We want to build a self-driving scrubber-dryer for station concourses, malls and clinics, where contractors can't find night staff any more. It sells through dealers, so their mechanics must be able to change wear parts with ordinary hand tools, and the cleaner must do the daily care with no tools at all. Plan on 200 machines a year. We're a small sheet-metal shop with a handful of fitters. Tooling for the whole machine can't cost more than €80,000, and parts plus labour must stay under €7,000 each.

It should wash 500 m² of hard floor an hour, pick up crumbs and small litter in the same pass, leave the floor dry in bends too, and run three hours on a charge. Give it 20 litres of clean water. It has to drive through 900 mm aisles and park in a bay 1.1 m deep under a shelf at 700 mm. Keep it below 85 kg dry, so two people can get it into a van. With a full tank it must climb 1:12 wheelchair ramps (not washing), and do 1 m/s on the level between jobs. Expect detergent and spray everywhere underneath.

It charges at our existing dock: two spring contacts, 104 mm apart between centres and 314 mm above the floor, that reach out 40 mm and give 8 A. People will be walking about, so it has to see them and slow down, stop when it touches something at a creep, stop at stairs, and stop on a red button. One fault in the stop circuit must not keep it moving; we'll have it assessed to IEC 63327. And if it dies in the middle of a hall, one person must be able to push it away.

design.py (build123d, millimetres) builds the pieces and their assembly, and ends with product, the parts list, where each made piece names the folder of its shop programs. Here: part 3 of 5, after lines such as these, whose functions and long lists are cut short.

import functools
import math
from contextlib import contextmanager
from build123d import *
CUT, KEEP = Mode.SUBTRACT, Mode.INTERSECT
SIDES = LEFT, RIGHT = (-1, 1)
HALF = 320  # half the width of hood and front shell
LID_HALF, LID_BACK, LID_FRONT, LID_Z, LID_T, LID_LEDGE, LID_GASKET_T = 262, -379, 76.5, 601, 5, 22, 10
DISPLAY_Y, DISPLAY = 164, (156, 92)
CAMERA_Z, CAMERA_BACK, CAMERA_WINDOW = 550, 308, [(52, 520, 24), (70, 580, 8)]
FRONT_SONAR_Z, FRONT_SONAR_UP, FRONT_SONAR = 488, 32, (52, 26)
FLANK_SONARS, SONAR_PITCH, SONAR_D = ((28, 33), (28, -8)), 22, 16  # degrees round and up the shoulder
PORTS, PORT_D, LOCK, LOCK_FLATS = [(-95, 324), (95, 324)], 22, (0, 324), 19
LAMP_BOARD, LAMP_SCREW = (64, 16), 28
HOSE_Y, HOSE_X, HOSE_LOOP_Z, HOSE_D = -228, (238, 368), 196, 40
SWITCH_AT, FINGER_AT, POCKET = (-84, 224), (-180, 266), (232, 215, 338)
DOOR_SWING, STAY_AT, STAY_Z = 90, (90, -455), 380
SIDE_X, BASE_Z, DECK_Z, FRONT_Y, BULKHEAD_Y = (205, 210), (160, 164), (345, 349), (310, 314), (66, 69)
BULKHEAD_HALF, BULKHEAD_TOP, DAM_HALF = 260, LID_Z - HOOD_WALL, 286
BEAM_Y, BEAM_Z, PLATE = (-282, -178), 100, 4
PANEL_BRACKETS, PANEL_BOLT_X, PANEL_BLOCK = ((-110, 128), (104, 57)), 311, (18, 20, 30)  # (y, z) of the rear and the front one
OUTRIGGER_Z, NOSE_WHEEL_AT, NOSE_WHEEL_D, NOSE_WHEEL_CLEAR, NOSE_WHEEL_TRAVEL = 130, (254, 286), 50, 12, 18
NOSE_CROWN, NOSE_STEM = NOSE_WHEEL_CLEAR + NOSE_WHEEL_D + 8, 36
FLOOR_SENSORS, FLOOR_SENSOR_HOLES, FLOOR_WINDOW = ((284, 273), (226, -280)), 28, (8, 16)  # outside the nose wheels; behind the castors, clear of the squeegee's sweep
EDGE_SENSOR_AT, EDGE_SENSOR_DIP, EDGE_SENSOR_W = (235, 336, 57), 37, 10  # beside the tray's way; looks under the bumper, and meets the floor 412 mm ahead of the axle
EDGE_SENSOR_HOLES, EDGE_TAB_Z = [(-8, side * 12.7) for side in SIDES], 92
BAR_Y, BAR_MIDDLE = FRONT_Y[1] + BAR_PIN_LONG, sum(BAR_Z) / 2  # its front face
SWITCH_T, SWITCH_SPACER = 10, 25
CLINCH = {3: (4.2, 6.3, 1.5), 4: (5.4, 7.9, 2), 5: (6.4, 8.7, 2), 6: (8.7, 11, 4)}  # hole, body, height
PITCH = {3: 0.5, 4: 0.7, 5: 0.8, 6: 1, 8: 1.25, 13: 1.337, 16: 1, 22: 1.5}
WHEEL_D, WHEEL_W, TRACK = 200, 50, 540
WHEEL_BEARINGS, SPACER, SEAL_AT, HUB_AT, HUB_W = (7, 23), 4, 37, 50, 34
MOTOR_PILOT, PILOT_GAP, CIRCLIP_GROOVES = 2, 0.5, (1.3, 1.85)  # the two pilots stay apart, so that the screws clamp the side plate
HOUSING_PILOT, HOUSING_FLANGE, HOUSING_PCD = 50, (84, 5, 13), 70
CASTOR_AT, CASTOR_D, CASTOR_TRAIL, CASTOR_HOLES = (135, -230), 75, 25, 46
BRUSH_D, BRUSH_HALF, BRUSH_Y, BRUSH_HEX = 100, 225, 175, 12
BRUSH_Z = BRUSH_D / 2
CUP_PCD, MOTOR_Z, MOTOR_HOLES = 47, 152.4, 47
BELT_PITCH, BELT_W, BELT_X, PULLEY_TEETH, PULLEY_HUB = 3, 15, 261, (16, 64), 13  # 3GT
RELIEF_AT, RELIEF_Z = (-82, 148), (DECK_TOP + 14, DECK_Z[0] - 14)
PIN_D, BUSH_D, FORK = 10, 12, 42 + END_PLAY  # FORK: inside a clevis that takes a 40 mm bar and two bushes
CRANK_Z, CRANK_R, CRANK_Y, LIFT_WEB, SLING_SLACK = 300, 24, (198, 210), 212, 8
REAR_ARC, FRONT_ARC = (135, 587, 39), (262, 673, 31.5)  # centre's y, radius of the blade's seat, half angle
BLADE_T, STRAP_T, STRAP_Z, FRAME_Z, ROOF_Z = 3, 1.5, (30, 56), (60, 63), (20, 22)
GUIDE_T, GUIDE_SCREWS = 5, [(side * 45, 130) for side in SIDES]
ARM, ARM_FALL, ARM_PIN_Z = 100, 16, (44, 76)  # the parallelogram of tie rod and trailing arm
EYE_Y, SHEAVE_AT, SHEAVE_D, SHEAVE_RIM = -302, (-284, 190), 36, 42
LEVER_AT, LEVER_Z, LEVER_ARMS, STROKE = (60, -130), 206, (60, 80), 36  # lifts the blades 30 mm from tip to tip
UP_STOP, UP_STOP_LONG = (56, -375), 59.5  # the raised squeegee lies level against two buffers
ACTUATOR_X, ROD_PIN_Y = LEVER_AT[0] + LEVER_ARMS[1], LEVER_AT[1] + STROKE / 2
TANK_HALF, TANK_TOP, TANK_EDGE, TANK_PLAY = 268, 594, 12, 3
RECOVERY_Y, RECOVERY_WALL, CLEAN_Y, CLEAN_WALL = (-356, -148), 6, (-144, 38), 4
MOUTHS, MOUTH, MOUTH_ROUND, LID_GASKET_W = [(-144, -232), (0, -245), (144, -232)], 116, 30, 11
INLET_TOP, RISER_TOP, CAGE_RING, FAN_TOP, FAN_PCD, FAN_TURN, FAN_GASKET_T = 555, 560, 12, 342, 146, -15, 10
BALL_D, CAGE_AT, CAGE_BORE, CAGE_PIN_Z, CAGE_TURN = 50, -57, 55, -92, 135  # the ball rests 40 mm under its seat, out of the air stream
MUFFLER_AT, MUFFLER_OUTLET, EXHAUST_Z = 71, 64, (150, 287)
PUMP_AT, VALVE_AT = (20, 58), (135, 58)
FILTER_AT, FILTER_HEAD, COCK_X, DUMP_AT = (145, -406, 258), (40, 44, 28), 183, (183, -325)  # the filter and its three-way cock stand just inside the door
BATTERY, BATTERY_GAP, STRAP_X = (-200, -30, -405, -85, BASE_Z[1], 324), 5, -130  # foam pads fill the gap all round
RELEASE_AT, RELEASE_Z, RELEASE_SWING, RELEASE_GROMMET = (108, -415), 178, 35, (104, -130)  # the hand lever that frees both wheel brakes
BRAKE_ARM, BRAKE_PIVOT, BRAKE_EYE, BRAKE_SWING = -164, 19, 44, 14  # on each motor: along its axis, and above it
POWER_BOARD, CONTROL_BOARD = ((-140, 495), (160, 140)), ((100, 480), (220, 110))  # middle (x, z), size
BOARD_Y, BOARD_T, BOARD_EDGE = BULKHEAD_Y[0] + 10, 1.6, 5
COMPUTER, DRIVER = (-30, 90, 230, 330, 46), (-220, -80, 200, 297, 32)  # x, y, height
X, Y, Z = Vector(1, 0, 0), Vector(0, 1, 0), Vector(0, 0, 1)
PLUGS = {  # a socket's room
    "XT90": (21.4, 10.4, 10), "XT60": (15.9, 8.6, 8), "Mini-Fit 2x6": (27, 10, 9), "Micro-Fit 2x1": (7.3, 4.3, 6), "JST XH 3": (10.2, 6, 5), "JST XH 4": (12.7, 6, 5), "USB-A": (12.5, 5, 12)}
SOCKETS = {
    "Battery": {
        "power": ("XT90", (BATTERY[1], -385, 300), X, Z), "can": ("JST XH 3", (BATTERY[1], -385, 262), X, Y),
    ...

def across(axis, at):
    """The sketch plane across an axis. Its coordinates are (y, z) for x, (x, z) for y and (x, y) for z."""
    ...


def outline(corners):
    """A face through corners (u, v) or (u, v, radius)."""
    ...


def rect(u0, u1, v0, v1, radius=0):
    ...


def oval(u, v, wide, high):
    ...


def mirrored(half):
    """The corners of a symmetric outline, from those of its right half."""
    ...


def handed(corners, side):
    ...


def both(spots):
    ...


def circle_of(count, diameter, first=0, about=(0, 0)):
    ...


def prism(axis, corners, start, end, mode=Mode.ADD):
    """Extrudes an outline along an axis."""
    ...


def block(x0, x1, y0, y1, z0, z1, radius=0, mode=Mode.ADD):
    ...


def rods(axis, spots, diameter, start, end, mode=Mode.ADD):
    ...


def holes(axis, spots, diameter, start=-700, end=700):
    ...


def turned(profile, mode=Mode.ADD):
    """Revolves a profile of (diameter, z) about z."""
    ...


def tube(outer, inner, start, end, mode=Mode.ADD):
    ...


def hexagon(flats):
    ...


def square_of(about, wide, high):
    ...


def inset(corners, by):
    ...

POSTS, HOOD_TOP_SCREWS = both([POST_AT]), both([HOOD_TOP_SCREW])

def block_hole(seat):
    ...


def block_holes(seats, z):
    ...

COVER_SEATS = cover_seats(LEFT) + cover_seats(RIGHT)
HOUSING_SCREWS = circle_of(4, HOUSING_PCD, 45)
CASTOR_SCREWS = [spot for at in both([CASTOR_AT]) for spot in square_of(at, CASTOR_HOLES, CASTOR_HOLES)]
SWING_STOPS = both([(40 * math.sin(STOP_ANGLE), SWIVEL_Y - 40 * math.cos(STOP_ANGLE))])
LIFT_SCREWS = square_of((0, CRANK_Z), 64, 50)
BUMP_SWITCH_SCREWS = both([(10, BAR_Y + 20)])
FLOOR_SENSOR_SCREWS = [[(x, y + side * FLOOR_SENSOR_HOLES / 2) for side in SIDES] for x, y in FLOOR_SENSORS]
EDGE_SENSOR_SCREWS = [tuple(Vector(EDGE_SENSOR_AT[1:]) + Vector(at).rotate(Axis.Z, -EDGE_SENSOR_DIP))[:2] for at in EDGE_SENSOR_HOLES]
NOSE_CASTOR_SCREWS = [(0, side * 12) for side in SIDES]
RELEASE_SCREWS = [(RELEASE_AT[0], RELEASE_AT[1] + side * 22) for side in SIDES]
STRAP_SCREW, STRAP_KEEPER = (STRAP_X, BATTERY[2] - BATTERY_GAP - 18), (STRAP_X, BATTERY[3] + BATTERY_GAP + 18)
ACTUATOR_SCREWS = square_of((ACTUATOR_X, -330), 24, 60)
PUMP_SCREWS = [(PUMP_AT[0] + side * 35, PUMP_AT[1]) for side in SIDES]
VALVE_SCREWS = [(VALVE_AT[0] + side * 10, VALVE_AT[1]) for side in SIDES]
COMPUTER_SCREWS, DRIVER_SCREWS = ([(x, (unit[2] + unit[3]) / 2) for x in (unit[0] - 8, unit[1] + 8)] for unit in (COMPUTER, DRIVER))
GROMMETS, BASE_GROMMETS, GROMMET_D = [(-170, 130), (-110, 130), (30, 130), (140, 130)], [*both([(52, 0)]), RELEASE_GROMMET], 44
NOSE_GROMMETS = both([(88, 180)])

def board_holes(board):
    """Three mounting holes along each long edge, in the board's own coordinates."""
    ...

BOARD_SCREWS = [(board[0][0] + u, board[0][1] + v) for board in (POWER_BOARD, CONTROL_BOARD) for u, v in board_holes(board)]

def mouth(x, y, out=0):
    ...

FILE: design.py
def make_basket():
    """Sits on the inlet pipe: its roof turns the water down, and its slots keep the solids."""
    with BuildPart() as basket:
        turned([(28, 0), (32.3, 0), (32.3, -70), (86, -70), (90, 0), (87, 0), (83.2, -68.5), (35.5, -68.5), (35.5, 2), (28, 2)])
        turned([(0, 28), (50, 28), (70, 12), (73, 13), (52, 30), (0, 30)])
        for turn in range(0, 360, 120):
            prism(Plane.XY.rotated((0, 0, turn)), rect(15, 21, -1, 1), 1, 29)
        for turn in range(0, 360, 20):
            prism(Plane.XY.rotated((0, 0, turn)), rect(28, 55, -1.5, 1.5), -72, -14, CUT)
    return basket.part


def make_float_cage():
    """Sits on the air riser: when the tank is full, the ball rises and shuts the mouth beside it. Its bars leave 88 cm2 open above the ball's middle, which 16 l/s pass at 1.8 m/s."""
    seat, foot = [(CAGE_AT, 0)], CAGE_PIN_Z - 6
    with BuildPart() as cage:
        prism("z", oval(CAGE_AT / 2, 0, 48 - CAGE_AT, 48), 0, 26)
        rods("z", seat, CAGE_BORE + 7, foot, 2)
        prism("z", oval(CAGE_AT / 2, 0, 44 - CAGE_AT, 44), 2, 24, CUT)
        holes("z", seat, CAGE_BORE, foot, 0)
        for turn in range(0, 360, 60):
            prism(Plane((CAGE_AT, 0, 0)).rotated((0, 0, turn)), [(6, 0), (44, -22), (44, 22)], foot + 12, 0, CUT)
        tube(47, 40.5, -20, 0)
        tube(43.2, 0, -CAGE_RING - 1.3, -CAGE_RING + 1.3, CUT)  # O-ring 40 x 2, squeezed 20%
        holes("z", seat, 32, -1, 3)
        holes("z", [(0, 0)], 36, -1, 3)
        holes("y", [(CAGE_AT, CAGE_PIN_Z)], 4.1)
    return cage.part


def make_lid_gasket():
    with BuildPart() as gasket:
        prism("z", mouth(0, 0, LID_GASKET_W), 0, LID_GASKET_T)
        prism("z", mouth(0, 0), 0, LID_GASKET_T, CUT)
    return gasket.part


def make_fan_gasket():
    """Reaches up through the deck and seals on the tank's floor, wherever the tank stands between its rails."""
    with BuildPart() as gasket:
        tube(72, 46, 0, FAN_GASKET_T)
    return gasket.part


# ---------------------------------------------------------------- standard parts
STANDOFF, MOUNT_HIGH = 4.2, 4.5
HEADS = {"ISO7380": {3: (5.7, 1.65), 4: (7.6, 2.2), 5: (9.5, 2.75), 6: (10.5, 3.3), 8: (14, 4.4)}, "ISO4762": {6: (10, 6)}, "TAPPING": {2.2: (4.2, 1.8), 2.9: (5.5, 2.4), 4.2: (8, 3.5)}}
SHOULDERS = {6: (5, 8, 10, 3), 8: (6, 11, 13, 5.5), 10: (8, 13, 16, 7)}  # thread, its length, head, its height


def make_screw(standard, d, length):
    with BuildPart() as screw:
        shank = [(0, -length), (0.2 * d, -length), (d, 0.8 * d - length)] if standard == "TAPPING" else [(0, -length), (0.8 * d, -length), (d, 0.1 * d - length)]
        wide, high = HEADS.get(standard, {}).get(d, (d, 0))
        head = {"ISO10642": [(d, -0.62 * d), (2.24 * d, 0)], "ISO4026": [(d, 0)], "ISO4762": [(d, 0), (wide, 0), (wide, high)]}
        turned([*shank, *head.get(standard, [(d, 0), (wide, 0), (wide, 0.3 * high), (0.8 * wide, 0.75 * high), (0.5 * wide, high)]), (0, high)])
        prism("z", hexagon(0.55 * d), high - 0.35 * d, high, CUT)
    return screw.part


def make_shoulder_screw(d, length):
    """The shoulder stands on z = 0."""
    thread, deep, wide, high = SHOULDERS[d]
    with BuildPart() as screw:
        turned([(0, -deep), (thread, -deep), (thread, 0), (d - 0.03, 0), (d - 0.03, length), (wide, length), (wide, length + high, 0.8), (0, length + high)])
        prism("z", hexagon(d / 2), length + 2, length + high, CUT)
    return screw.part


def make_thumb_screw():
    with BuildPart() as screw:
        turned([(0, -8), (4, -8), (5, -7.5), (5, 0), (10, 0), (10, 7.5), (20, 7.5), (20, 11.5, 0.5), (0, 11.5)])
    return screw.part


def make_o_ring():
    with BuildPart() as seal:
        Torus(21, 1)
    return seal.part


def make_ring(outer, inner, high):
    """Washers, bearing rings, seals, standoffs, studs, dowels, magnets and feet."""
    with BuildPart() as part:
        tube(outer, inner, min(high, 0), max(high, 0))
    return part.part


def make_nut(d, flats, high):
    with BuildPart() as nut:
        prism("z", hexagon(flats), 0, high)
        holes("z", [(0, 0)], d)
    return nut.part


def make_clinch_nut(d):
    shank, body, high = CLINCH[d]
    with BuildPart() as nut:
        turned([(d, -0.9), (shank, -0.9), (shank, 0), (body, 0), (body, high), (d, high)])
    return nut.part


def make_clip(groove, outer, thick):
    with BuildPart() as clip:
        tube(outer, groove, 0, thick)
        prism("z", [(0, 0), (outer, -0.35 * outer), (outer, 0.35 * outer)], 0, thick, CUT)
    return clip.part


def make_key(wide, length):
    with BuildPart() as key:
        prism("x", oval(0, 0, wide, length), 0, wide)
    return key.part


def make_bush(d):
    with BuildPart() as bush:
        turned([(d + 0.04, -PLATE), (d + 2, -PLATE), (d + 2, 0), (d + 8, 0), (d + 8, 1), (d + 0.04, 1)])
    return bush.part


def make_grommet():
    d = GROMMET_D
    with BuildPart() as grommet:
        turned([(d - 4, -1.5), (d + 5, -1.5), (d + 5, 0), (d, 0), (d, PLATE), (d + 5, PLATE), (d + 5, PLATE + 1.5), (d - 4, PLATE + 1.5)])
    return grommet.part


def make_tank_grommet(wall):
    with BuildPart() as grommet:
        turned([(16, -2), (27, -2), (27, 0), (22, 0), (22, wall), (24, wall), (21, wall + 2.5), (16, wall + 2.5)])
    return grommet.part


def make_dome_nut():
    with BuildPart() as nut:
        prism("z", hexagon(10), 0, 5)
        turned([(0, 5), (9.5, 5), (9.5, 12, 4.7), (0, 12)])
        tube(6, 0, 0, 8, CUT)
    return nut.part


def make_tie_mount():
    with BuildPart() as mount:
        block(-9.5, 9.5, -9.5, 9.5, 0, 1.5, 2)
        block(-5, 5, -2, 2, 1.5, MOUNT_HIGH)
        block(-2.5, 2.5, -2, 2, 1.5, 3.3, mode=CUT)
    return mount.part


def make_eye_bolt():
    with BuildPart() as bolt:
        turned([(0, -10), (5, -10), (5, 0), (9, 0), (9, 2), (4, 4), (0, 4)])
        rods("x", [(0, 9)], 14, -2, 2)
        holes("x", [(0, 9)], 6)
    return bolt.part


def make_bar_elbow():
    with BuildPart() as elbow:
        rods("x", [(0, 0)], 8.2, -8, 0)
        block(0, 12, -5, 5, -4.5, 14, 2)
        holes("x", [(0, 0)], 4, -8, 7)
        holes("z", [(6, 0)], 4.4, -2.5, 14)
    return elbow.part


# ---------------------------------------------------------------- bought units
def sockets(unit):
    for plug, at, out, row in SOCKETS[unit].values():
        wide, high, deep = PLUGS[plug]
        prism(Plane(at, row, out), rect(-wide / 2, wide / 2, -high / 2, high / 2), -deep, 0, CUT)
        if plug.startswith("XT"):
            rods(Plane(at, row, out), both([(wide / 4, 0)]), high / 2, -deep, 0)


def make_drive_wheel():
    inner = TRACK / 2 - WHEEL_W / 2 - SIDE_X[0]
    outer, hub = inner + WHEEL_W, HUB_AT + HUB_W
    with BuildPart() as wheel:
        turned([(20, HUB_AT), (130, HUB_AT), (140, inner), (WHEEL_D, inner, 9), (WHEEL_D, outer, 9), (150, outer), (146, outer - 4), (130, outer - 4), (120, hub - 12), (50, hub - 12), (44, hub), (20, hub)])
        block(0, 12.8, -3, 3, HUB_AT, hub, mode=CUT)
    return wheel.part


def make_wheel_motor():
    with BuildPart() as motor:
        block(-31, 31, -31, 31, -14, 0, 4)
        turned([(0, -170), (52, -170, 3), (52, -136), (60, -136), (60, -68), (62, -68), (62, -14), (HOUSING_PILOT, -14), (HOUSING_PILOT, MOTOR_PILOT), (0, MOTOR_PILOT)])
        turned([(0, -28), (26.2, -28), (26.2, -1), (37, -1), (37, 3), (0, 3)], CUT)
        holes("z", HOUSING_SCREWS, 6, -14, 0)
        block(0, BRAKE_EYE + 5, -34, 34, BRAKE_ARM - 3, BRAKE_ARM + 4)  # a cable stop on either side of the brake's arm
        block(27, 60, -30, 30, BRAKE_ARM - 3, BRAKE_ARM + 4, mode=CUT)
        block(BRAKE_PIVOT - 5, 60, -9, 9, BRAKE_ARM - 1.6, BRAKE_ARM + 1.6, mode=CUT)
        rods("z", [(BRAKE_PIVOT, 0)], 4, BRAKE_ARM - 2, BRAKE_ARM + 2)
        holes("y", [(BRAKE_EYE, BRAKE_ARM)], 4.2)
    return motor.part


def make_brake_arm():
    with BuildPart() as arm:
        block(BRAKE_PIVOT - 4, BRAKE_EYE + 4, -4, 4, BRAKE_ARM - 1.5, BRAKE_ARM + 1.5, 4)
        holes("z", [(BRAKE_PIVOT, 0), (BRAKE_EYE, 0)], 4.1)
    return arm.part


def make_release_base():
    x, y = RELEASE_AT
    with BuildPart() as base:
        block(x - 11, x + 11, y - 30, y + 30, BASE_Z[1], RELEASE_Z + 14, 3)
        block(x - 3.1, x + 3.1, y - 18, y + 8, RELEASE_Z - 7, RELEASE_Z + 14, mode=CUT)
        rods("x", [(y, RELEASE_Z)], 5, x - 4, x + 4)
        prism("y", oval(x, RELEASE_Z + 10, 10, 5), y + 5, y + 30, CUT)
        holes("z", RELEASE_SCREWS, 5, BASE_Z[1], BASE_Z[1] + 10)
    return base.part


def make_release_lever():
    x, y = RELEASE_AT
    with BuildPart() as lever:
        prism("x", rect(y - 6, y + 6, RELEASE_Z - 6, RELEASE_Z + 40, 6), x - 3, x + 3)
        prism("x", rect(y - 7, y + 7, RELEASE_Z + 30, RELEASE_Z + 57, 6), x - 10, x + 10)
        holes("x", [(y, RELEASE_Z)], 5.1)
    return lever.part


def make_wheel_motor_output():
    with BuildPart() as sleeve:
        tube(26, 14, -27.8, -1.2)
        block(0, 9.3, -2.5, 2.5, -28, 0, mode=CUT)
    return sleeve.part

def make_castor_plate():
    with BuildPart() as plate:
        block(-30, 30, -30, 30, BEAM_Z - 3, BEAM_Z, 5)
        tube(44, 0, BEAM_Z - 9, BEAM_Z - 3)
        tube(12, 0, BEAM_Z - 17, BEAM_Z - 9)
        holes("z", square_of((0, 0), CASTOR_HOLES, CASTOR_HOLES), 6.6)
    return plate.part


def make_castor_fork():
    with BuildPart() as fork:
        prism("x", [(18, BEAM_Z - 12), (-24, BEAM_Z - 12), (-CASTOR_TRAIL - 16, CASTOR_D / 2 - 10, 8), (-CASTOR_TRAIL + 6, CASTOR_D / 2 - 10, 8)], -17, 17)
        block(-14, 14, -60, 60, 0, BEAM_Z - 17, mode=CUT)
        tube(48, 0, BEAM_Z - 17, BEAM_Z - 9.1)
        tube(12.1, 0, BEAM_Z - 18, BEAM_Z, CUT)
        rods("x", [(-CASTOR_TRAIL, CASTOR_D / 2)], 8, -17.4, 17.4)
    return fork.part


def make_castor_wheel():
    with BuildPart() as wheel:
        turned([(8.1, -13.9), (24, -13.9), (26, -12), (CASTOR_D, -12, 6), (CASTOR_D, 12, 6), (26, 12), (24, 13.9), (8.1, 13.9)])
    return wheel.part


def make_nose_castor():
    top = OUTRIGGER_Z - PLATE / 2
    with BuildPart() as housing:
        block(-14, 14, -18, 18, NOSE_CROWN + NOSE_WHEEL_TRAVEL + 1, top, 4)
        block(-8.1, 8.1, -7.1, 7.1, 0, NOSE_CROWN + NOSE_STEM + NOSE_WHEEL_TRAVEL, mode=CUT)
        holes("z", NOSE_CASTOR_SCREWS, 6, top - 12, top)
    return housing.part


def make_nose_fork():
    axle = NOSE_WHEEL_CLEAR + NOSE_WHEEL_D / 2
    with BuildPart() as fork:
        prism("x", mirrored([(9, axle - 9, 7), (16, NOSE_CROWN, 3)]), -13.5, 13.5)
        block(-10.5, 10.5, -20, 20, 0, NOSE_CROWN - 5, mode=CUT)
        block(-8, 8, -7, 7, NOSE_CROWN, NOSE_CROWN + NOSE_STEM)
        rods("x", [(0, axle)], 8, -14, 14)
    return fork.part


def make_nose_wheel():
    with BuildPart() as wheel:
        turned([(8.1, -10.4), (18, -10.4), (20, -9), (NOSE_WHEEL_D, -9, 6), (NOSE_WHEEL_D, 9, 6), (20, 9), (18, 10.4), (8.1, 10.4)])
    return wheel.part


def make_brush():
    with BuildPart() as brush:
        tube(BRUSH_D, 0, -BRUSH_HALF, BRUSH_HALF)
        for turn in range(15, 360, 30):
            prism(Plane.XY.rotated((0, 0, turn)), [(28, -3), (55, -7), (55, 7), (28, 3)], -BRUSH_HALF, BRUSH_HALF, CUT)
        prism("z", hexagon(BRUSH_HEX), -BRUSH_HALF, BRUSH_HALF, CUT)
    return brush.part


def make_brush_motor():
    """z runs outward from the mounting face."""
    with BuildPart() as motor:
        block(-28.5, 28.5, -28.5, 28.5, -10, 0, 4)
        turned([(0, -125), (57, -125, 3), (57, -10), (22, -10), (22, 2), (0, 2)])
        tube(8.1, 0, -30, 2, CUT)
        holes("z", square_of((0, 0), MOTOR_HOLES, MOTOR_HOLES), 4, -10, 0)
    return motor.part


def make_brush_motor_shaft():
    with BuildPart() as shaft:
        tube(8, 0, -29.9, 42)
        block(3.5, 5, -5, 5, 12, 42, mode=CUT)
    return shaft.part


def pulley_d(teeth):
    return teeth * BELT_PITCH / math.pi - 0.76  # over the teeth, 3GT


def timing_pulley(teeth, bore, hub=0):
    d = pulley_d(teeth)
    with BuildPart() as pulley:
        tube(d, bore, -9, 9)
        holes("z", circle_of(teeth, d - 0.6, 180 / teeth), 1.7, -9, 9)
        if hub:
            tube(16, bore, -hub - 4, -9)
            for side in SIDES:
                tube(20, bore, side * 8, side * 9)  # flanges
        holes("x", [(0, -hub)], 4, 0, d)
    return pulley.part


def make_motor_pulley():
    return timing_pulley(PULLEY_TEETH[0], 8, PULLEY_HUB)


def make_brush_pulley():
    return timing_pulley(PULLEY_TEETH[1], 12)


def make_belt():
    small, large = (pulley_d(teeth) / 2 for teeth in PULLEY_TEETH)
    span = MOTOR_Z - BRUSH_Z
    lean = math.asin((large - small) / span)
    back = mirrored([(large * math.tan(math.pi / 4 + lean / 2), -large, large), (small * math.tan(math.pi / 4 - lean / 2), span + small, small)])
    with BuildPart() as belt:
        prism("z", inset(back, -1.3), -BELT_W / 2, BELT_W / 2)
        prism("z", back, -BELT_W, BELT_W, CUT)
    return belt.part


def make_lift_motor():
    face = LIFT_WEB + PLATE
    with BuildPart() as motor:
        prism("y", rect(-40, 40, CRANK_Z - 36, CRANK_Z + 33, 8), face, face + 44)
        rods("z", [(18, face + 23)], 42, CRANK_Z - 106, CRANK_Z - 36)
        holes("y", [(0, CRANK_Z)], 12.1, face, face + 30)
        holes("y", LIFT_SCREWS, 5, face, face + 10)
    return motor.part


def make_lift_motor_shaft():
    with BuildPart() as shaft:
        tube(12, 0, -35.9, 12)
        block(5, 7, -6, 6, 0, 12, mode=CUT)
    return shaft.part


def make_actuator():
    x, z = ACTUATOR_X, LEVER_Z + PLATE / 2
    with BuildPart() as body:
        prism("y", rect(x - 20, x + 20, BASE_Z[1], z + 20, 5), -375, -345)
        prism("y", rect(x - 19, x + 19, BASE_Z[1], z - 12, 5), -345, -270)
        rods("y", [(x, z)], 32, -345, ROD_PIN_Y - STROKE - 25)
        holes("y", [(x, z)], 20.1, ROD_PIN_Y - STROKE - 150, 0)
        holes("z", ACTUATOR_SCREWS, 5, BASE_Z[1], BASE_Z[1] + 10)
    return body.part


def make_actuator_rod():
    with BuildPart() as rod:
        rods("y", [(ACTUATOR_X, LEVER_Z + PLATE / 2)], 20, ROD_PIN_Y - 150, ROD_PIN_Y + 9)
        block(0, 200, ROD_PIN_Y - 16, 0, LEVER_Z - 0.5, LEVER_Z + PLATE + 0.5, mode=CUT)
        holes("z", [(ACTUATOR_X, ROD_PIN_Y)], 6)
    return rod.part


def make_tie_rod():
    with BuildPart() as rod:
        rods("y", [(0, 0)], 10, -ARM + 10, -10)
        prism("y", hexagon(13), -ARM / 2 - 3, -ARM / 2 + 3)
        for at, way in ((0, -1), (-ARM, 1)):
            rods("y", [(0, 0)], 14, at + way * 12, at + way * 38)
            prism("y", hexagon(16), at + way * 38, at + way * 43)  # lock nut
            rods("x", [(at, 0)], 26, -5.2, 5.2)
            rods("x", [(at, 0)], 14, -7, 7)
            holes("x", [(at, 0)], PIN_D + 0.04)
    return rod.part


def make_battery():
    with BuildPart() as battery:
        block(*BATTERY)
        fillet(battery.edges(), 5)
        sockets("Battery")
    return battery.part


def make_fan():
    """Hangs from z = 0, with its inlet on top and its outlet toward -y."""
    with BuildPart() as fan:
        turned([(36, 0), (130, 0, 6), (130, -48, 6), (84, -48), (84, -92, 5), (0, -92), (0, -70), (8.1, -70), (8.1, -44), (124, -44), (124, -4), (36, -4)])
        rods("z", circle_of(3, FAN_PCD - 2, 90), 22, -4, 0)
        rods("y", [(0, -25)], 34, -85, -60)
        holes("y", [(0, -25)], 30, -85, -50)
        rods("z", circle_of(3, FAN_PCD, 90), 11, 0, DECK_Z[0] - FAN_TOP)
        holes("z", circle_of(3, FAN_PCD, 90), 4)
    return fan.part


def make_fan_impeller():
    with BuildPart() as impeller:
        turned([(0, -69.9), (8, -69.9), (8, -32), (108, -32), (108, -30), (0, -30)])
        for turn in range(0, 360, 45):
            prism(Plane.XY.rotated((0, 0, turn)), rect(10, 50, 14, 15.5), -30, -12)
    return impeller.part


def make_muffler():
    """Its outlet faces +x, which points down."""
    with BuildPart() as muffler:
        turned([(34, 0), (40, 0), (40, 14), (48, 20), (48, 90, 4), (0, 90), (0, 86), (30, 86), (30, 14), (34, 14)])
        rods("x", [(0, MUFFLER_OUTLET)], 34.5, 16, 50)
        holes("x", [(0, MUFFLER_OUTLET)], 29, 0, 50)
    return muffler.part


def make_float_ball():
    with BuildPart() as ball:
        Sphere(BALL_D / 2)
    return ball.part


def make_pump():
    (x, y), z = PUMP_AT, BASE_Z[1]
    with BuildPart() as pump:
        block(x - 45, x + 45, y - 22, y + 22, z, z + 10, 4)
        rods("x", [(y, z + 29)], 40, x - 50, x + 20)
        block(x + 20, x + 60, y - 24, y + 24, z + 6, z + 54, 5)
        holes("z", PUMP_SCREWS, 4, z, z + 8)
    return pump.part


def make_valve():
    (x, y), z = VALVE_AT, BASE_Z[1]
    with BuildPart() as valve:
        block(x - 18, x + 18, y - 16, y + 16, z, z + 40, 3)
        rods("z", [VALVE_AT], 28, z + 40, z + 72)
        holes("z", VALVE_SCREWS, 4, z, z + 8)
    return valve.part


def tank_barb(wall):
    """Is pushed up through a tank's grommet."""
    return [(14, -5), (22, -5), (22, -2), (17, -2), (17, wall + 2.5), (18, wall + 2.5), (16, wall + 5)]


def make_tank_outlet():
    with BuildPart() as outlet:
        turned([(10, -22), (14, -22), *tank_barb(CLEAN_WALL), (10, CLEAN_WALL + 5)])
        block(-0.5, 0.5, -5.5, 5.5, -22, CLEAN_WALL + 5)  # keeps coarse dirt out of the cock
    return outlet.part


def make_water_filter():
    """The inlet faces +x and the outlet +y; bowl and mesh unscrew downward by hand."""
    wide, deep, high = (size / 2 for size in FILTER_HEAD)
    with BuildPart() as unit:
        block(-wide, wide, -deep, deep, -high, high, 3)
        turned([(0, -62), (34, -62, 8), (36, -24), (39, -24), (39, -high), (0, -high)])
        holes("x", [(0, 0)], 13, 10, wide)  # G1/4
        holes("y", both([(14, 0)]), 4, deep - 10, deep)
    return unit.part


def make_drain_cock():
    """The tank's hose comes from +y, the filter lies toward -x and the drain below."""
    with BuildPart() as cock:
        block(-12, 12, -13, 13, -12, 12, 3)
        rods("x", [(0, 0)], 13, FILTER_AT[0] + 11 - COCK_X, 0)  # R1/4
        rods("y", [(0, 0)], 19, 0, 28)
        rods("z", [(0, 0)], 19, -26, 0)
        holes("y", [(0, 0)], 6.1, -13, -3)
    return cock.part


def make_cock_handle():
    with BuildPart() as handle:
        rods("y", [(0, 0)], 6, -15, -3.1)
        prism("y", rect(-24, 8, -5, 5, 4), -31, -24)
        rods("y", [(0, 0)], 14, -31, -13.1)
    return handle.part


def make_level_switch(high, wall):
    with BuildPart() as switch:
        turned([(0, -16), (14, -16), *tank_barb(wall), (8, wall + 5), (8, high - 24), (16, high - 24), (16, high - 4), (8, high - 4), (8, high), (0, high)])
    return switch.part


def make_drain_hose():
    (inner, outer), cuff, pitch = HOSE_X, 318, 7.5
    bend = Axis(((inner + outer) / 2, HOSE_Y, HOSE_LOOP_Z), (0, 1, 0))
    rib = Solid.revolve(Plane.XZ * outline([(16.5, -2.8), (HOSE_D / 2 + 0.5, -1.4), (HOSE_D / 2 + 0.5, 1.4), (16.5, 2.8)]), 360, Axis.Z)
    grip = [(31.6, 340), (31.6, 290), (32, 288)]  # the cuff is stretched onto the spigot, and the clip locks it
    legs = {inner: (290, [(40, 290), (40, 340), *grip]), outer: (cuff, [(48, cuff), (48, cuff + 34), (42, cuff + 34), (42, 518), (32, 518)])}
    with BuildPart() as hose:
        revolve(Pos(outer, HOSE_Y, HOSE_LOOP_Z) * Face(Wire.make_circle(17.5), [Wire.make_circle(16)]), bend, 180)
        add([(Pos(outer, HOSE_Y, HOSE_LOOP_Z) * rib).rotate(bend, turn) for turn in range(6, 180, 8)])
        for x, (end, top) in legs.items():
            ribs = [(d, HOSE_LOOP_Z + pitch * k + z) for k in range(int((end - HOSE_LOOP_Z) / pitch)) for d, z in ((35, 1.3), (HOSE_D + 1, 2.3), (HOSE_D + 1, 5.2), (35, 6.2))]
            profile = [(d / 2, z) for d, z in [(32, HOSE_LOOP_Z), (35, HOSE_LOOP_Z), *ribs, (35, end), *top]]
            revolve(Pos(x, HOSE_Y) * (Plane.XZ * outline(profile)), Axis((x, HOSE_Y, 0), (0, 0, 1)))
    return hose.part


def make_hose_clip():
    with BuildPart() as clip:
        tube(41.4, 40, 0, 9)
        block(20.3, 28, -8, 8, 0, 9, 2)
    return clip.part


def make_knob():
    with BuildPart() as knob:
        turned([(8, 0), (20, 0), (18, 18), (18, 36, 3), (0, 36), (0, 24), (8, 24)])
        prism("x", mirrored([(8, 8), (20, 16, 3), (20, 38, 5)]), -5, 5)
        prism("y", mirrored([(8, 8), (20, 16, 3), (20, 38, 5)]), -5, 5)
        tube(8, 0, 0, 24, CUT)
    return knob.part


def make_toggle_latch():
    """Lies on the straps' outer face, across their gap."""
    radius = REAR_ARC[1] + BLADE_T + STRAP_T
    with BuildPart() as latch:
        block(-42, -8, -9, 9, -3, 2, 2)
        block(10, 26, -8, 8, -3, 4, 2)
        prism("y", [(-50, 4), (-12, 2), (-10, 9, 2), (-26, 10, 4), (-50, 6)], -7, 7)
        rods("x", [(-8, 5), (8, 5)], 3, -24, 24)
        rods("y", [(-22, 5), (22, 5)], 4, -11, 11)
        block(-16, -10, -7, 7, 0, 5)
        holes("y", [(0, -radius)], 2 * radius, -20, 20)
    return latch.part


def make_door_lock():
    """z points out of the door's face."""
    with BuildPart() as lock:
        turned([(12.1, -20), (PORT_D, -20), (PORT_D, 0), (42, 0), (42, 2, 1.5), (12.1, 2)])
        for side in SIDES:
            block(side * LOCK_FLATS / 2, side * PORT_D, -PORT_D, PORT_D, -20, 0, mode=CUT)
    return lock.part


def make_lock_barrel():
    with BuildPart() as barrel:
        tube(12, 0, -22, 2)
        block(-4, 4, -4, 4, -23.9, -22)
        block(-0.8, 0.8, -3, 3, -4, 2, mode=CUT)
        tube(4, 0, -24, -14, CUT)
    return barrel.part


def make_rear_sonar():
    with BuildPart() as sonar:
        turned([(0, -24), (PORT_D - 0.1, -24), (PORT_D - 0.1, 0), (24, 0), (23, 1.5), (16, 1.5), (15, 0.8), (0, 0.8)])
    return sonar.part


def make_flank_sonar():
    with BuildPart() as sonar:
        block(-10, 10, -22, 22, -12, 0, 3)
        rods("z", [(0, side * SONAR_PITCH / 2) for side in SIDES], SONAR_D - 0.1, 0, 4)
    return sonar.part


def make_front_sonar():
    with BuildPart() as sonar:
        prism("y", oval(0, FRONT_SONAR_Z, FRONT_SONAR[0] - 0.2, FRONT_SONAR[1] - 0.2), 356, 377)
        holes("y", both([(12, FRONT_SONAR_Z)]), 17, 373, 380)
        rods("y", both([(12, FRONT_SONAR_Z)]), 11, 372, 376)
    return sonar.part


def make_camera():
    with BuildPart() as camera:
        prism("y", oval(0, CAMERA_Z, 90, 25), CAMERA_BACK, CAMERA_BACK + 25)
        prism("y", oval(0, CAMERA_Z, 86, 21), CAMERA_BACK + 24, CAMERA_BACK + 25, CUT)
        holes("y", [(x, CAMERA_Z) for x in (-33, -18, 11, 33)], 10, CAMERA_BACK + 22.5, CAMERA_BACK + 25)
        holes("y", both([(22.5, CAMERA_Z)]), 3, CAMERA_BACK, CAMERA_BACK + 6)
        prism("y", oval(0, CAMERA_Z, 8.6, 2.8), CAMERA_BACK, CAMERA_BACK + 6.5, CUT)  # USB-C
    return camera.part


def make_scanner():
    with BuildPart() as scanner:
        block(-25, 25, -25, 25, 0, 40, 4)
        turned([(0, 40), (42, 40), (47, 64), (47, 70, 2), (0, 70)])
        holes("z", both([(20, 0)]), 3, 0, 8)
    return scanner.part


def make_display():
    wide, high = DISPLAY[0] / 2, DISPLAY[1] / 2
    with BuildPart() as display:
        block(-wide - 7, wide + 7, -high - 7, high + 7, -14, 0, 3)
        block(0.3 - wide, wide - 0.3, 0.3 - high, high - 0.3, 0, 2, 2)
    return display.part


def make_stop_button():
    """Collar, neck and contact block; the panel's face is at z = 0."""
    with BuildPart() as button:
        turned([(0, -42), (22, -42), (22, 0), (32, 0), (30, 9), (14.1, 9), (14.1, 0), (0, 0)])
    return button.part


def make_stop_mushroom():
    with BuildPart() as head:
        turned([(0, 4), (14, 4), (14, 13), (40, 13), (40, 22, 5), (0, 25)])
    return head.part


def make_power_button():
    with BuildPart() as button:
        turned([(0, -30), (16, -30), (16, 0), (19, 0), (18, 2), (13, 2), (13, 3), (0, 3)])
    return button.part


def make_main_switch():
    y, z = SWITCH_AT[0] + 4, SWITCH_AT[1]
    with BuildPart() as switch:
        prism("x", rect(y - 16, y + 16, z - 9, z + 9), 9 - HALF, 52 - HALF)
        prism("x", rect(y - 19, y + 19, z - 11, z + 11, 6), 7 - HALF, 9 - HALF)
        prism("z", [(7 - HALF, y - 13), (1 - HALF, y - 13), (5 - HALF, y), (5 - HALF, y + 13), (7 - HALF, y + 13)], z - 7, z + 7)
        for side in SIDES:
            prism("z", [(12.2 - HALF, y + side * 16), (12.2 - HALF, y + side * 16.6), (20 - HALF, y + side * 16)], z - 4, z + 4)  # clips
    return switch.part


def switch_body():
    block(-14, 14, BAR_Y + 5, BAR_Y + 25, 0, SWITCH_T)
    holes("z", BUMP_SWITCH_SCREWS, 3.2)


def make_bumper_switch():
    """The bar holds its plunger in: a bump, or a broken wire, opens the circuit."""
    with BuildPart() as switch:
        switch_body()
        rods("y", [(0, SWITCH_T / 2)], 4, BAR_Y, BAR_Y + 5)  # the plunger, which the bar holds pressed in by 2 mm
    return switch.part


def make_seat_sensor():
    """A magnet in the bumper's mount holds it shut: the robot does not drive with the bumper off, or with its pegs beside their holes."""
    with BuildPart() as sensor:
        switch_body()
    return sensor.part


def make_floor_sensor():
    """Stands on a plate and looks down through it."""
    with BuildPart() as sensor:
        block(-6, 6, -FLOOR_SENSOR_HOLES / 2 - 4, FLOOR_SENSOR_HOLES / 2 + 4, 0, 2, 3)
        block(-6, 6, -10, 10, 2, 16, 1)
        rods("z", [(0, side * 4) for side in SIDES], 6, -PLATE, 0)
        holes("z", [(0, side * FLOOR_SENSOR_HOLES / 2) for side in SIDES], 3.2)
    return sensor.part


def make_edge_sensor():
    """Looks along +y from its window at the origin."""
    with BuildPart() as sensor:
        prism("x", rect(-20, 0, -16, 16, 2), -EDGE_SENSOR_W / 2, EDGE_SENSOR_W / 2)
        prism("y", oval(0, 0, 8, 16), -0.5, 0, CUT)
        holes("x", EDGE_SENSOR_HOLES, 3.2)
    return sensor.part


def finned_box(name, unit, ears):
    x0, x1, y0, y1, high = unit
    with BuildPart() as box:
        block(x0, x1, y0, y1, DECK_Z[1], DECK_Z[1] + high, 3)
        block(x0 - 15, x1 + 15, y0 + 20, y1 - 20, DECK_Z[1], DECK_Z[1] + 3, 3)
        prism("y", Sketch([outline(rect(x, x + 5, DECK_Z[1] + high - 7, DECK_Z[1] + high)) for x in range(x0 + 8, x1 - 8, 10)]), y0 + 36, y1, CUT)
        holes("z", ears, 4.5)
        sockets(name)
    return box.part


def make_computer():
    return finned_box("Computer", COMPUTER, COMPUTER_SCREWS)


def make_wheel_driver():
    return finned_box("Wheel driver", DRIVER, DRIVER_SCREWS)


# ---------------------------------------------------------------- boards
def bare_board(size, spots, d):
    with BuildPart() as board:
        block(-size[0] / 2, size[0] / 2, -size[1] / 2, size[1] / 2, 0, BOARD_T)
        holes("z", spots, d)
    return board.part


def make_power_board():
    return bare_board(POWER_BOARD[1], board_holes(POWER_BOARD), 3.2)


def make_control_board():
    return bare_board(CONTROL_BOARD[1], board_holes(CONTROL_BOARD), 3.2)


def make_green_lamp_board():
    return bare_board(LAMP_BOARD, both([(LAMP_SCREW, 0)]), 2.7)


def make_blue_lamp_board():
    return make_green_lamp_board()


# ---------------------------------------------------------------- parts list
PIECES = {}


def made(material, finish, *names, **words):
    PIECES.update({name: {"folder": name.lower().replace(" ", "_"), "material": material, "finish": finish, **words} for name in names})


def bought(name, what, finish, grams, *threads, **words):
    PIECES[name] = {"bought": what, "finish": finish, "grams": grams, **words, **({"threads": list(threads)} if threads else {})}


def tapped(d, axis, spots, start, end, male=False):
    at = lambda spot, level: tuple(across(axis, level).from_local_coords(spot))
    return [{"male": male, "d": d, "pitch": PITCH[d], "from": at(spot, start), "to": at(spot, end)} for spot in spots]


WHITE, BLACK, STAINLESS = "#f1f1f3 plastic", "black plastic", "stainless steel"
made("HDPE", WHITE, "Hood")
made("HDPE", "#b9bcc0 plastic", "Recovery tank", "Inlet pipe", "Drain spigot", "Air riser", "Overflow pipe")
made("HDPE", "#cfe2ee plastic", "Clean tank")
made("ABS", WHITE, "Left side panel", "Right side panel", "Rear door", "Left corner cover", "Right corner cover", "Front shell", "Shell flange", "Bumper", "Bumper mount", "Cover block", "Panel block")
made("ABS", "#a9abae plastic", "Mop plate")
made("ABS", "#35373b plastic", "Fascia")
made("ABS", BLACK, "Sonar rim")
made("acrylic", "#111113 plastic", "Lid", "Console")
made("resin", "#25e8b0 plastic", "Left rear lens", "Right rear lens")
made("resin", "#6668ff plastic", "Left front lens", "Right front lens")
made("PA12", WHITE, "Contact plate", "Finger cup", "Flank pocket", "Hose holder")
made("PA12", "#a9abae plastic", "Service cap", "Float cage", "Upper door lug", "Lower door lug", "Upper cover lug", "Lower cover lug")
made("PA12", "#e8c21e plastic", "Basket", "Filler cap")
made("PA12", BLACK, "Camera pod", "Drain spout", "Drain cap", "Switch bezel", "Belt guard", "Mop hanger")
made("aluminium 5052-H32", "#2b2c2e paint", "Side plate", "Base plate", "Tank deck", "Bulkhead", "Front plate", "Scanner shelf", "Castor beam", "Lift frame", "Rail", "Sheave bracket", "Gusset", "Outrigger", "Sensor bracket", "Panel bracket")
made("aluminium 6061-T6", "#2b2c2e paint", "Stay post", "Stop post")
made("aluminium 5052-H32", "aluminium", "Battery strap", "Filter bracket")
made("aluminium 6061-T6", "aluminium", "Hood post", "Panel post", "Cover post", "Wheel housing", "Bearing cup", "Pivot block", "Trailing arm", "Lever post", "Inner spacer", "Outer spacer")
made("stainless steel 303", STAINLESS, "Axle", "Drive stub", "Idle stub", "Long pin", "Short pin", "Crank")
made("stainless steel 304", STAINLESS, "Charging contact", "Brush hatch", "Tray runner", "Tray stop", "Lip strap", "Brush housing", "Drive end plate", "Idle end plate", "Roll clevis", "Upright", "Swing link", "Spray bar", "Lift lever")
made("stainless steel 304", STAINLESS, "Squeegee frame", "Chamber roof", "Rear wall", "Front wall", "Long strap", "Short strap", "Front strap", "Suction spigot", "Roller boss", "Carrier", "Lock tongue", "Swivel yoke", "Swivel plate", "Swivel pin", "Roll pin", "Arm head", "Mop bracket")
made("phosphor bronze", "bronze", "Door stay")
made("stainless steel 304", STAINLESS, "Bumper spring", "Relief spring")
made("stainless steel 430", STAINLESS, "Debris tray", "Tray end", "Bumper bar")
made("acetal (POM)", BLACK, "Guide roller", "Support wheel", "Crank roller", "Sheave", "Roll block", "Centring guide")
made("rubber NR", "#3f6f9a rubber", "Rear blade", "Front blade")
made("rubber NR", "black rubber", "Tray lip")
made("foam", "black foam", "Lid gasket", "Fan gasket", "Console seal", "Side seal", "Shell gasket", "Battery pad")
made("felt", "#a4d45c felt", "Mop pad")  # microfibre pile
made("FR4", "green", "Power board", "Control board", "Green lamp board", "Blue lamp board")

WHEEL_MOTOR = "brushless gear motor 24 V 150 W, planetary 25:1, hollow output 14, Hall sensors, 1024-line encoder, spring brake with hand release"
CASTOR, BRUSH_MOTOR = "swivel castor 75 x 24, 60 kg, plate 60 x 60", "brushless motor 24 V 120 W 3000 rpm, 57 frame, IP65, with built-in driver"
LIFT_MOTOR, ACTUATOR = "worm gear motor 24 V 20 W, 10 N m at 8 rpm, self-locking, with end switches and position potentiometer", "linear actuator 24 V 15 W, 500 N, 45 mm, IP65, self-locking, with end switches"
FAN = "brushless bypass suction motor 24 V 200 W, 8 kPa, with built-in driver"
DOOR_LOCK, STOP = "quarter-turn cam lock 22 mm", "emergency stop button 22 mm, 40 mm head, latching, 2 NC, 24 V 3 A"
NOSE_CASTOR = "sprung rigid castor 50 x 18, 60 kg, 15 N preload, 2 N/mm, 18 mm travel to a rubber buffer"
RELEASE = "latching hand lever for two Bowden cables, with switch"
COCK = "three-way ball cock R1/4, L bore, with two 12 mm push fittings"
bought("Wheel motor", WHEEL_MOTOR, "black paint", 2300, *tapped(6, "z", HOUSING_SCREWS, 0, -14))
bought("Wheel motor output", WHEEL_MOTOR, "steel", 100)
bought("Brake arm", WHEEL_MOTOR, "zinc steel", 6)
bought("Release base", RELEASE, BLACK, 70, *tapped(5, "z", RELEASE_SCREWS, BASE_Z[1], BASE_Z[1] + 10))
bought("Release lever", RELEASE, "#c4202a plastic", 20)
bought("Drive wheel", "drive wheel 200 x 50, polyurethane on aluminium, bore 20 with keyway", "#2c2c2e plastic", 1700)
bought("Castor plate", CASTOR, "zinc steel", 130)
bought("Castor fork", CASTOR, "zinc steel", 170)
bought("Castor wheel", CASTOR, "#55575a plastic", 110)
bought("Nose castor", NOSE_CASTOR, "zinc steel", 120, *tapped(6, "z", NOSE_CASTOR_SCREWS, OUTRIGGER_Z - PLATE / 2, OUTRIGGER_Z - PLATE / 2 - 12))
bought("Nose fork", NOSE_CASTOR, "zinc steel", 90)
bought("Nose wheel", NOSE_CASTOR, "#55575a plastic", 40)
bought("Tie rod", "turnbuckle link with two PTFE-lined rod ends, bore 10, 100 mm between centres, stainless", STAINLESS, 150)
bought("Rod spacer", "nylon spacer 14 x 10.2 x 14", "white plastic", 1, material="PA6")
bought("Roller sleeve", "stainless spacer 8 x 6.1 x 20", STAINLESS, 3, material="stainless steel 304")
bought("Brush", "roller brush 100 x 450, nylon bristles, 12 mm hexagon bore", "#e6e2d4 plastic", 900, material="PA6")
bought("Brush motor", BRUSH_MOTOR, "black paint", 1270, *tapped(4, "z", square_of((0, 0), MOTOR_HOLES, MOTOR_HOLES), 0, -10))
bought("Brush motor shaft", BRUSH_MOTOR, "steel", 28)
bought("Motor pulley", "timing pulley 3GT, 16 teeth, with flanges and hub, bore 8", "aluminium", 13, *tapped(4, "x", [(0, -PULLEY_HUB)], 8, 3.5))
bought("Brush pulley", "timing pulley 3GT, 64 teeth, bore 12", "aluminium", 125, *tapped(4, "x", [(0, 0)], 29.5, 5.5))
bought("Belt", "timing belt 330-3GT-15", "black rubber", 13, material="rubber")
bought("Lift motor", LIFT_MOTOR, "zinc steel", 850, *tapped(5, "y", LIFT_SCREWS, LIFT_WEB + PLATE, LIFT_WEB + PLATE + 10))
bought("Lift motor shaft", LIFT_MOTOR, "steel", 60)
bought("Actuator", ACTUATOR, "aluminium", 750, *tapped(5, "z", ACTUATOR_SCREWS, BASE_Z[1], BASE_Z[1] + 10))
bought("Actuator rod", ACTUATOR, STAINLESS, 120)
bought("Battery", "LiFePO4 battery 25.6 V 50 Ah with 40 A fuse, thermistor and a BMS that reports charge and current by CAN", "#27415f plastic", 12000)
bought("Fan", FAN, "aluminium", 950, *tapped(4, "z", circle_of(3, FAN_PCD, 90), DECK_Z[0] - FAN_TOP, -4))
bought("Fan impeller", FAN, "aluminium", 150)
bought("Muffler", "exhaust muffler with filter foam, 34 mm rubber socket and side outlet", BLACK, 80)
bought("Exhaust hose", "EPDM hose, 34 bore, 137 long", "black rubber", 55, material="rubber EPDM")
bought("Float ball", "hollow PP float ball 50 mm, 3 mm wall", "orange plastic", 19, material="PP", rattles=True)
bought("Pump", "diaphragm pump 24 V 12 W, 0.5 l/min, 6 mm push fittings", BLACK, 380, *tapped(4, "z", PUMP_SCREWS, BASE_Z[1], BASE_Z[1] + 8))
bought("Valve", "solenoid water valve 24 V 5 W, 6 mm push fittings", "white plastic", 130, *tapped(4, "z", VALVE_SCREWS, BASE_Z[1], BASE_Z[1] + 8))
bought("Tank outlet", "tank outlet, 17 mm barb, 12 mm push fitting", "white plastic", 12)
bought("Water filter", "line strainer G1/4 with 80 mesh and a clear screw bowl, 6 mm push fitting", "#cfe2ee plastic", 90, *tapped(4, "y", both([(14, 0)]), FILTER_HEAD[1] / 2, FILTER_HEAD[1] / 2 - 10), *tapped(13, "x", [(0, 0)], FILTER_HEAD[0] / 2, 10))
bought("Drain cock", COCK, "white plastic", 45, *tapped(13, "x", [(0, 0)], -14, FILTER_AT[0] + 11 - COCK_X, True))
bought("Cock handle", COCK, "#1f5fb8 plastic", 6)
bought("Full switch", "reed float switch 24 V, 180 mm stem, 17 mm barb", "white plastic", 30)
bought("Empty switch", "reed float switch 24 V, 45 mm stem, 17 mm barb", "white plastic", 18)
bought("Drain hose", "corrugated EPDM drain hose, 32 bore, with cuffs", "#26272a rubber", 290, material="rubber EPDM")
bought("Hose clip", "worm-drive hose clip 32-50, stainless", STAINLESS, 20)
bought("Knob", "wing knob M8, nylon with brass insert", "#e07b1c plastic", 25, *tapped(8, "z", [(0, 0)], 0, 24))
bought("Weld stud", "weld stud ISO 13918 M8 x 20, stainless", STAINLESS, 8, *tapped(8, "z", [(0, 0)], 0, 20, True), material="stainless steel 304")
bought("Toggle latch", "toggle latch 75 mm with keeper, stainless, weld-on", STAINLESS, 30, material="stainless steel 304")
bought("Thumb screw", "knurled thumb screw DIN 464 M5 x 8, stainless", STAINLESS, 15, *tapped(5, "z", [(0, 0)], 0, -8, True))
bought("Door lock", DOOR_LOCK, WHITE, 12, *tapped(22, "z", [(0, 0)], -1, -20, True))
bought("Lock barrel", DOOR_LOCK, WHITE, 5, *tapped(4, "z", [(0, 0)], -23.9, -14))
for d in (16, 22):
    bought(f"Panel nut M{d}", f"panel nut M{d} x {PITCH[d]}", BLACK, 1, *tapped(d, "z", [(0, 0)], 0, 4))
bought("Rear sonar", "ultrasonic sensor 5 V, round 22 mm, IP67", BLACK, 15)
bought("Flank sonar", "twin ultrasonic sensor 5 V, 16 mm heads", BLACK, 15)
bought("Front sonar", "twin ultrasonic sensor 5 V, oval housing 52 x 26", BLACK, 20)
bought("Camera", "depth camera 90 x 25 x 25, USB-C, 5 V 3.5 W", "#3c3e42 paint", 75, *tapped(3, "y", both([(22.5, CAMERA_Z)]), CAMERA_BACK, CAMERA_BACK + 6))
bought("Scanner", "2D laser scanner 50 x 50 x 70, USB, 5 V 2.5 W", BLACK, 130, *tapped(3, "z", both([(20, 0)]), 0, 8))
bought("Display", "touch display 7 inch, USB-C, 5 V 3 W", "#c4c8f4 plastic", 260)
bought("Stop button", STOP, "#e9c21a plastic", 45, *tapped(22, "z", [(0, 0)], -1, -42, True))
bought("Stop mushroom", STOP, "#c4202a plastic", 15)
bought("Stop plate", "blank legend plate 55 mm for a 22 mm button", BLACK, 2, material="ABS")
bought("Power button", "push button 16 mm, 24 V, for start and reset", STAINLESS, 15, *tapped(16, "z", [(0, 0)], -1, -30, True))
bought("Main switch", "rocker circuit breaker switch 32 V 40 A, snap-in", "#6d6f73 plastic", 40)
bought("Bumper switch", "sealed microswitch 24 V with plunger", BLACK, 12)
bought("Seat sensor", "sealed reed switch 24 V, flat housing", BLACK, 8)
bought("Switch spacer", "hexagon spacer M3 x 25, tapped through, stainless", STAINLESS, 4, *tapped(3, "z", [(0, 0)], 0, SWITCH_SPACER))
bought("Floor sensor", "infrared floor sensor 5 V", BLACK, 10)
bought("Edge sensor", "laser time-of-flight sensor 5 V, 10 x 20 x 32, IP67, switching output", BLACK, 15)
bought("Computer", "fanless navigation computer 12 V 25 W with inertial unit and CAN", "aluminium", 700)
bought("Wheel driver", "dual brushless servo driver 24 V 2 x 15 A, CAN, with brake outputs and an enable input", "#1f3f78 paint", 450)
bought("Bush", "polymer flange bush 10 x 12 x 4", "#4a4a4c plastic", 1, material="acetal (POM)")
bought("Swivel bush", "polymer flange bush 20 x 22 x 4", "#4a4a4c plastic", 1, material="acetal (POM)")
bought("Grommet", "rubber grommet for a 44 mm hole", "black rubber", 5, material="rubber")
bought("Tank grommet", "EPDM tank grommet for a 22 mm hole in a 4 mm wall, bore 16", "black rubber", 2, material="rubber EPDM")
bought("Deep tank grommet", "EPDM tank grommet for a 22 mm hole in a 6 mm wall, bore 16", "black rubber", 3, material="rubber EPDM")
bought("Shaft seal", "shaft seal DIN 3760 25 x 37 x 7", "black rubber", 8, material="rubber NBR")
bought("Circlip", "circlip DIN 471-20", STAINLESS, 2)
bought("Bore circlip", "circlip DIN 472-42", STAINLESS, 5)
bought("Eye bolt", "eye bolt M5 x 10, stainless", STAINLESS, 6, *tapped(5, "z", [(0, 0)], 0, -10, True))
bought("Cable keeper", "coiled spring pin ISO 8750 4 x 50, stainless", STAINLESS, 3)
bought("Tie mount", "self-adhesive cable tie mount 19 x 19", BLACK, 1, material="PA6")
bought("Wheel key", "parallel key DIN 6885 A 6 x 6 x 22", STAINLESS, 6)
bought("Stub key", "parallel key DIN 6885 A 5 x 5 x 16", STAINLESS, 3)
bought("Lock washer", "washer ISO 7093 M4, 12 x 1", STAINLESS, 1)
bought("Hub washer", "washer DIN 440 M8, 28 x 3", STAINLESS, 13)
bought("Bar plug", "tube plug 8 mm", BLACK, 1, material="PP")
bought("Bar elbow", "stem elbow 8 mm with 6 mm push fitting", BLACK, 2, material="PP")
for d, length in ((6, 3), (8, 3), (8, 16), (8, 20), (8, 30), (10, 6)):
    thread, deep = SHOULDERS[d][:2]
    bought(f"Shoulder screw {d}x{length}", f"shoulder screw {d} x {length}, M{thread}, stainless", STAINLESS, round(d * d * (length + 18) / 150), *tapped(thread, "z", [(0, 0)], 0, -deep, True))
STANDARD = {
    "Wheel bearing inner": "BEARING 6004", "Wheel bearing outer": "BEARING 6004", "Brush bearing inner": "BEARING 6001", "Brush bearing outer": "BEARING 6001",
    "Pin clip": "DIN6799 8", "Stub clip": "DIN6799 9", "Roll clip": "DIN6799 12", "Block insert": "INSERT M5x8", "Board standoff": "STANDOFF M3x10",
    "Contact stud": "STUD M4x20", "Contact nut": "ISO4032 M4", "Lock nut": "ISO7040 M6", "Door pin": "ISO2338 4x10", "Rod pin": "ISO2338 6x20", "Cage pin": "ISO2338 4x60",
    "O-ring": "ORING 40x2", "Tray magnet": "MAGNET 20x4", "Roll buffer": "FOOT 10x4", "Bumper magnet": "MAGNET 20x4", "Seat magnet": "MAGNET 10x3", "Bumper buffer": "FOOT 20x12",
    "Lock nut M5": "ISO7040 M5", "Dome nut": "DIN1587 M6", "Roller washer": "ISO7089 M6",
}
PIECES.update({name: {"bought": what} for name, what in STANDARD.items()})
for name in ("Brush bearing inner", "Brush bearing outer", "Pin clip", "Stub clip", "Lock nut", "Lock nut M5", "Roll clip", "Dome nut", "Roller washer", "Door pin", "Cage pin"):  # these get wet
    PIECES[name]["finish"] = STAINLESS

# ---------------------------------------------------------------- assembly, in the order of work
PLACES, BODIES, JOINS, JOINTS, LOOPS, SPRINGS, ORDER = {}, {"frame": []}, [], [], [], [], []
BENCHES = [ORDER]
SCREW_NAMES = {"ISO7380": "Button screw", "ISO4762": "Cap screw", "ISO10642": "Sunk screw", "ISO4026": "Set screw", "TAPPING": "Tapping screw"}


def facing(at, way, x=None):
    """The place whose z points the way given."""
    return Plane(origin=at, x_dir=x, z_dir=way).location


def place(piece, at=Location(), body="frame", **joins):
    """Notes a copy, its body and its joins, such as weld="Base plate-1"."""
    PLACES.setdefault(piece, []).append(at)
    name = f"{piece}-{len(PLACES[piece])}"
    BODIES.setdefault(body, []).append(name)
    JOINS.extend([name, other, kind] for kind, others in joins.items() for other in ([others] if isinstance(others, str) else others))
    return name


def step(names, way, steps=None):
    """way: the straight move that takes the copies out again, several such moves, or a word."""
    how = {"in_place": way} if isinstance(way, str) else {"path": [tuple(w) for w in way]} if isinstance(way, list) else {"from": tuple(way.normalized()), "travel": round(way.length, 1)} if way else {}
    (BENCHES[-1] if steps is None else steps).append({"put": names, **how})
    return names[0]


def put(piece, way=None, at=Location(), body="frame", **joins):
    return step([place(piece, at, body, **joins)], way)


@contextmanager
def bench(name, way=None):
    """What is put inside is built aside, and goes in as one."""
    BENCHES.append([])
    yield BENCHES[-1]
    steps = BENCHES.pop()
    BENCHES[-1].append({"group": name, "steps": steps})
    step(["@" + name], way)


def screws(size, points, way, body="frame", room=None, then=None):
    """Screws whose heads bear at the points and face the way given; then: the further moves that take them outside."""
    standard, sizes = size.split()
    piece = f"{SCREW_NAMES[standard]} {sizes}"
    PIECES[piece] = {"bought": size, "finish": STAINLESS}
    out = way * (room or float(sizes.split("x")[1]) + 2)
    return step([place(piece, facing(at, way), body) for at in points], [out, *then] if then else out)


def plate(piece, way=None, at=Location(), **joins):
    """A plate that gets its clinch nuts and standoffs before it is put."""
    with bench(f"{piece.lower()} {len(PLACES.get(piece, [])) + 1}", way) as steps:
        return put(piece, None, at, **joins), steps


def clinch(sheet, d, points, way):
    PIECES[f"Clinch nut M{d}"] = {"bought": f"CLINCH M{d}"}
    step([place(f"Clinch nut M{d}", facing(at, way), press=sheet[0]) for at in points], way * 6, sheet[1])


def level(spots, axis, at):
    return [across(axis, at).from_local_coords(tuple(spot)) for spot in spots]


def pinned(piece, grip, at, way, body):
    """A pin with a clip at each end."""
    name = put(piece, way * (grip + 10), facing(at, way), body)
    for side in SIDES:
        put("Pin clip", Z * -12 if at[2] < 100 else Z * 12, facing(Vector(at) + way * side * grip / 2, way * side, Z if at[2] < 100 else -Z), body)
    return name


def blocks(seats, cover, body="frame"):
    for seat in seats:
        with bench(f"block {len(PLACES.get('Cover block', [])) + 1}", seat.y_dir * -20):
            name = put("Cover block", None, seat.location, body, glue=cover)
            if seat.origin.Z != BASE_Z[0]:
                put("Block insert", seat.z_dir * -10, facing(block_hole(seat), -seat.z_dir), body, press=name)


def lamp(lens_piece, board, seat, cover):
    with bench(lens_piece.lower(), seat.z_dir * -90):
        put(lens_piece, glue=cover)
        put(board, seat.z_dir * -10, seat.offset(-BOARD_T).location)
        screws("TAPPING 2.2x6.5", level(both([(LAMP_SCREW, 0)]), seat, -BOARD_T), -seat.z_dir)


def hinge(name, on, moves, at, axis, span=None, **words):
    JOINTS.append({"name": name, "type": "hinge", "on": on, "moves": moves, "at": tuple(at), "axis": tuple(axis), **({"range": span} if span else {}), **words})


def slide(name, on, moves, at, axis, span, **words):
    JOINTS.append({"name": name, "type": "slide", "on": on, "moves": moves, "at": tuple(at), "axis": tuple(axis), "range": list(span), **words})


def spring(piece, start, finish, way):
    """A coil spring from one (body, point) to another."""
    name = put(piece, way, facing(start[1], Vector(finish[1]) - Vector(start[1])), start[0])
    SPRINGS.append({"copy": name, "from": start, "to": finish})


HAND = {LEFT: "left", RIGHT: "right"}

# Every machine screw has a locking patch (DIN 267-28) on its thread

# The chassis is slotted together and TIG-welded; a jig holds the rails, posts and gussets
base = plate("Base plate")
beam = plate("Castor beam", Z * -30, weld=base[0])
put("Sheave bracket", Z * 30, Pos(0, SHEAVE_AT[0], BASE_Z[1]), weld=base[0])

put("Rail", Z * 30, Pos(BATTERY[1] + BATTERY_GAP, -84, BASE_Z[1]), weld=base[0])
stop_posts = [place("Stop post", facing((*at, BASE_Z[0]), -Z), weld=base[0]) for at in both([UP_STOP])]
step(stop_posts, Z * -30)
sides = [put("Side plate", Z * 130, Pos(X=min(side * x for x in SIDE_X)), weld=base[0]) for side in SIDES]
for side, wall in zip(SIDES, sides):
    step([place("Gusset", Pos(side * SIDE_X[0], y, BASE_Z[0]) * Rot(Z=90 - 90 * side), weld=[base[0], wall]) for y in (-40, 40)], Z * -120)
    step([place("Panel bracket", Pos(0, *at) * Rot(Z=90 - 90 * side), weld=wall) for at in PANEL_BRACKETS], X * side * 120)
deck = plate("Tank deck", Z * 30, weld=sides)
put("Stay post", Z * 30, Pos(*STAY_AT, DECK_Z[1]), weld=deck[0])
put("Lift frame", Z * -200, weld=deck[0])
front = plate("Front plate", Y * 80, weld=[*sides, deck[0], "Lift frame-1"])
put("Scanner shelf", Y * 30, weld=front[0])
for side, wall in zip(SIDES, sides):
    outrigger = plate("Outrigger", X * side * 90, Pos(Z=OUTRIGGER_Z) * Rot(Y=90 - 90 * side), weld=[wall, front[0]])
    clinch(outrigger, 3, level(handed(FLOOR_SENSOR_SCREWS[0], side), "z", OUTRIGGER_Z - PLATE / 2), -Z)
    put("Gusset", X * side * 90, facing((side * SIDE_X[1], 265, OUTRIGGER_Z + PLATE / 2), -Z, X * -side), weld=[wall, outrigger[0]])
    bracket = plate("Sensor bracket", Y * 30, Pos(X=side * (EDGE_SENSOR_AT[0] - PLATE / 2)), weld=front[0])
    clinch(bracket, 3, level(EDGE_SENSOR_SCREWS, "x", side * (EDGE_SENSOR_AT[0] - PLATE)), X * -side)
for at, turn in (*(((side * (TANK_HALF + TANK_PLAY), -110), 90 - 90 * side) for side in SIDES), ((0, CLEAN_Y[1] + TANK_PLAY), 90), ((0, RECOVERY_Y[0] - TANK_PLAY), -90)):
    put("Rail", Z * 30, Pos(*at, DECK_Z[1]) * Rot(Z=turn), weld=deck[0])
bulkhead = plate("Bulkhead", Z * 30, weld=deck[0])
clinch(beam, 6, level(CASTOR_SCREWS + SWING_STOPS, "z", BEAM_Z + PLATE), Z)
clinch(beam, 5, level(GUIDE_SCREWS, "y", BEAM_Y[0] + PLATE), Y)
clinch(deck, 4, level(COMPUTER_SCREWS + DRIVER_SCREWS, "z", DECK_Z[0]), -Z)
clinch(deck, 5, [(*RELIEF_AT, DECK_Z[1])], Z)
clinch(base, 3, level(both(FLOOR_SENSOR_SCREWS[1]), "z", BASE_Z[0]), -Z)
clinch(bulkhead, 5, level(HOOD_TOP_SCREWS, "z", BULKHEAD_TOP - 3), -Z)
clinch(base, 5, level(block_holes(COVER_SEATS, BASE_Z[0]), "z", BASE_Z[1]), Z)
clinch(base, 5, [(*STRAP_SCREW, BASE_Z[0])], -Z)
step([place("Board standoff", facing(at, Y), press=bulkhead[0]) for at in level(BOARD_SCREWS, "y", BULKHEAD_Y[0])], Y * -12, bulkhead[1])
step([place("Grommet", Pos(*at, DECK_Z[0]), snap=deck[0]) for at in GROMMETS], Z * 10)
step([place("Grommet", Pos(*at, BASE_Z[0]), snap=base[0]) for at in BASE_GROMMETS], Z * -10)
step([place("Grommet", facing(at, Y), snap=front[0]) for at in level(NOSE_GROMMETS, "y", FRONT_Y[0])], Y * 10)
step([place("Roll buffer", Pos(*at, BASE_Z[0] - UP_STOP_LONG), glue=post) for at, post in zip(both([UP_STOP]), stop_posts)], Z * -10)
CHASSIS_DONE = len(ORDER)
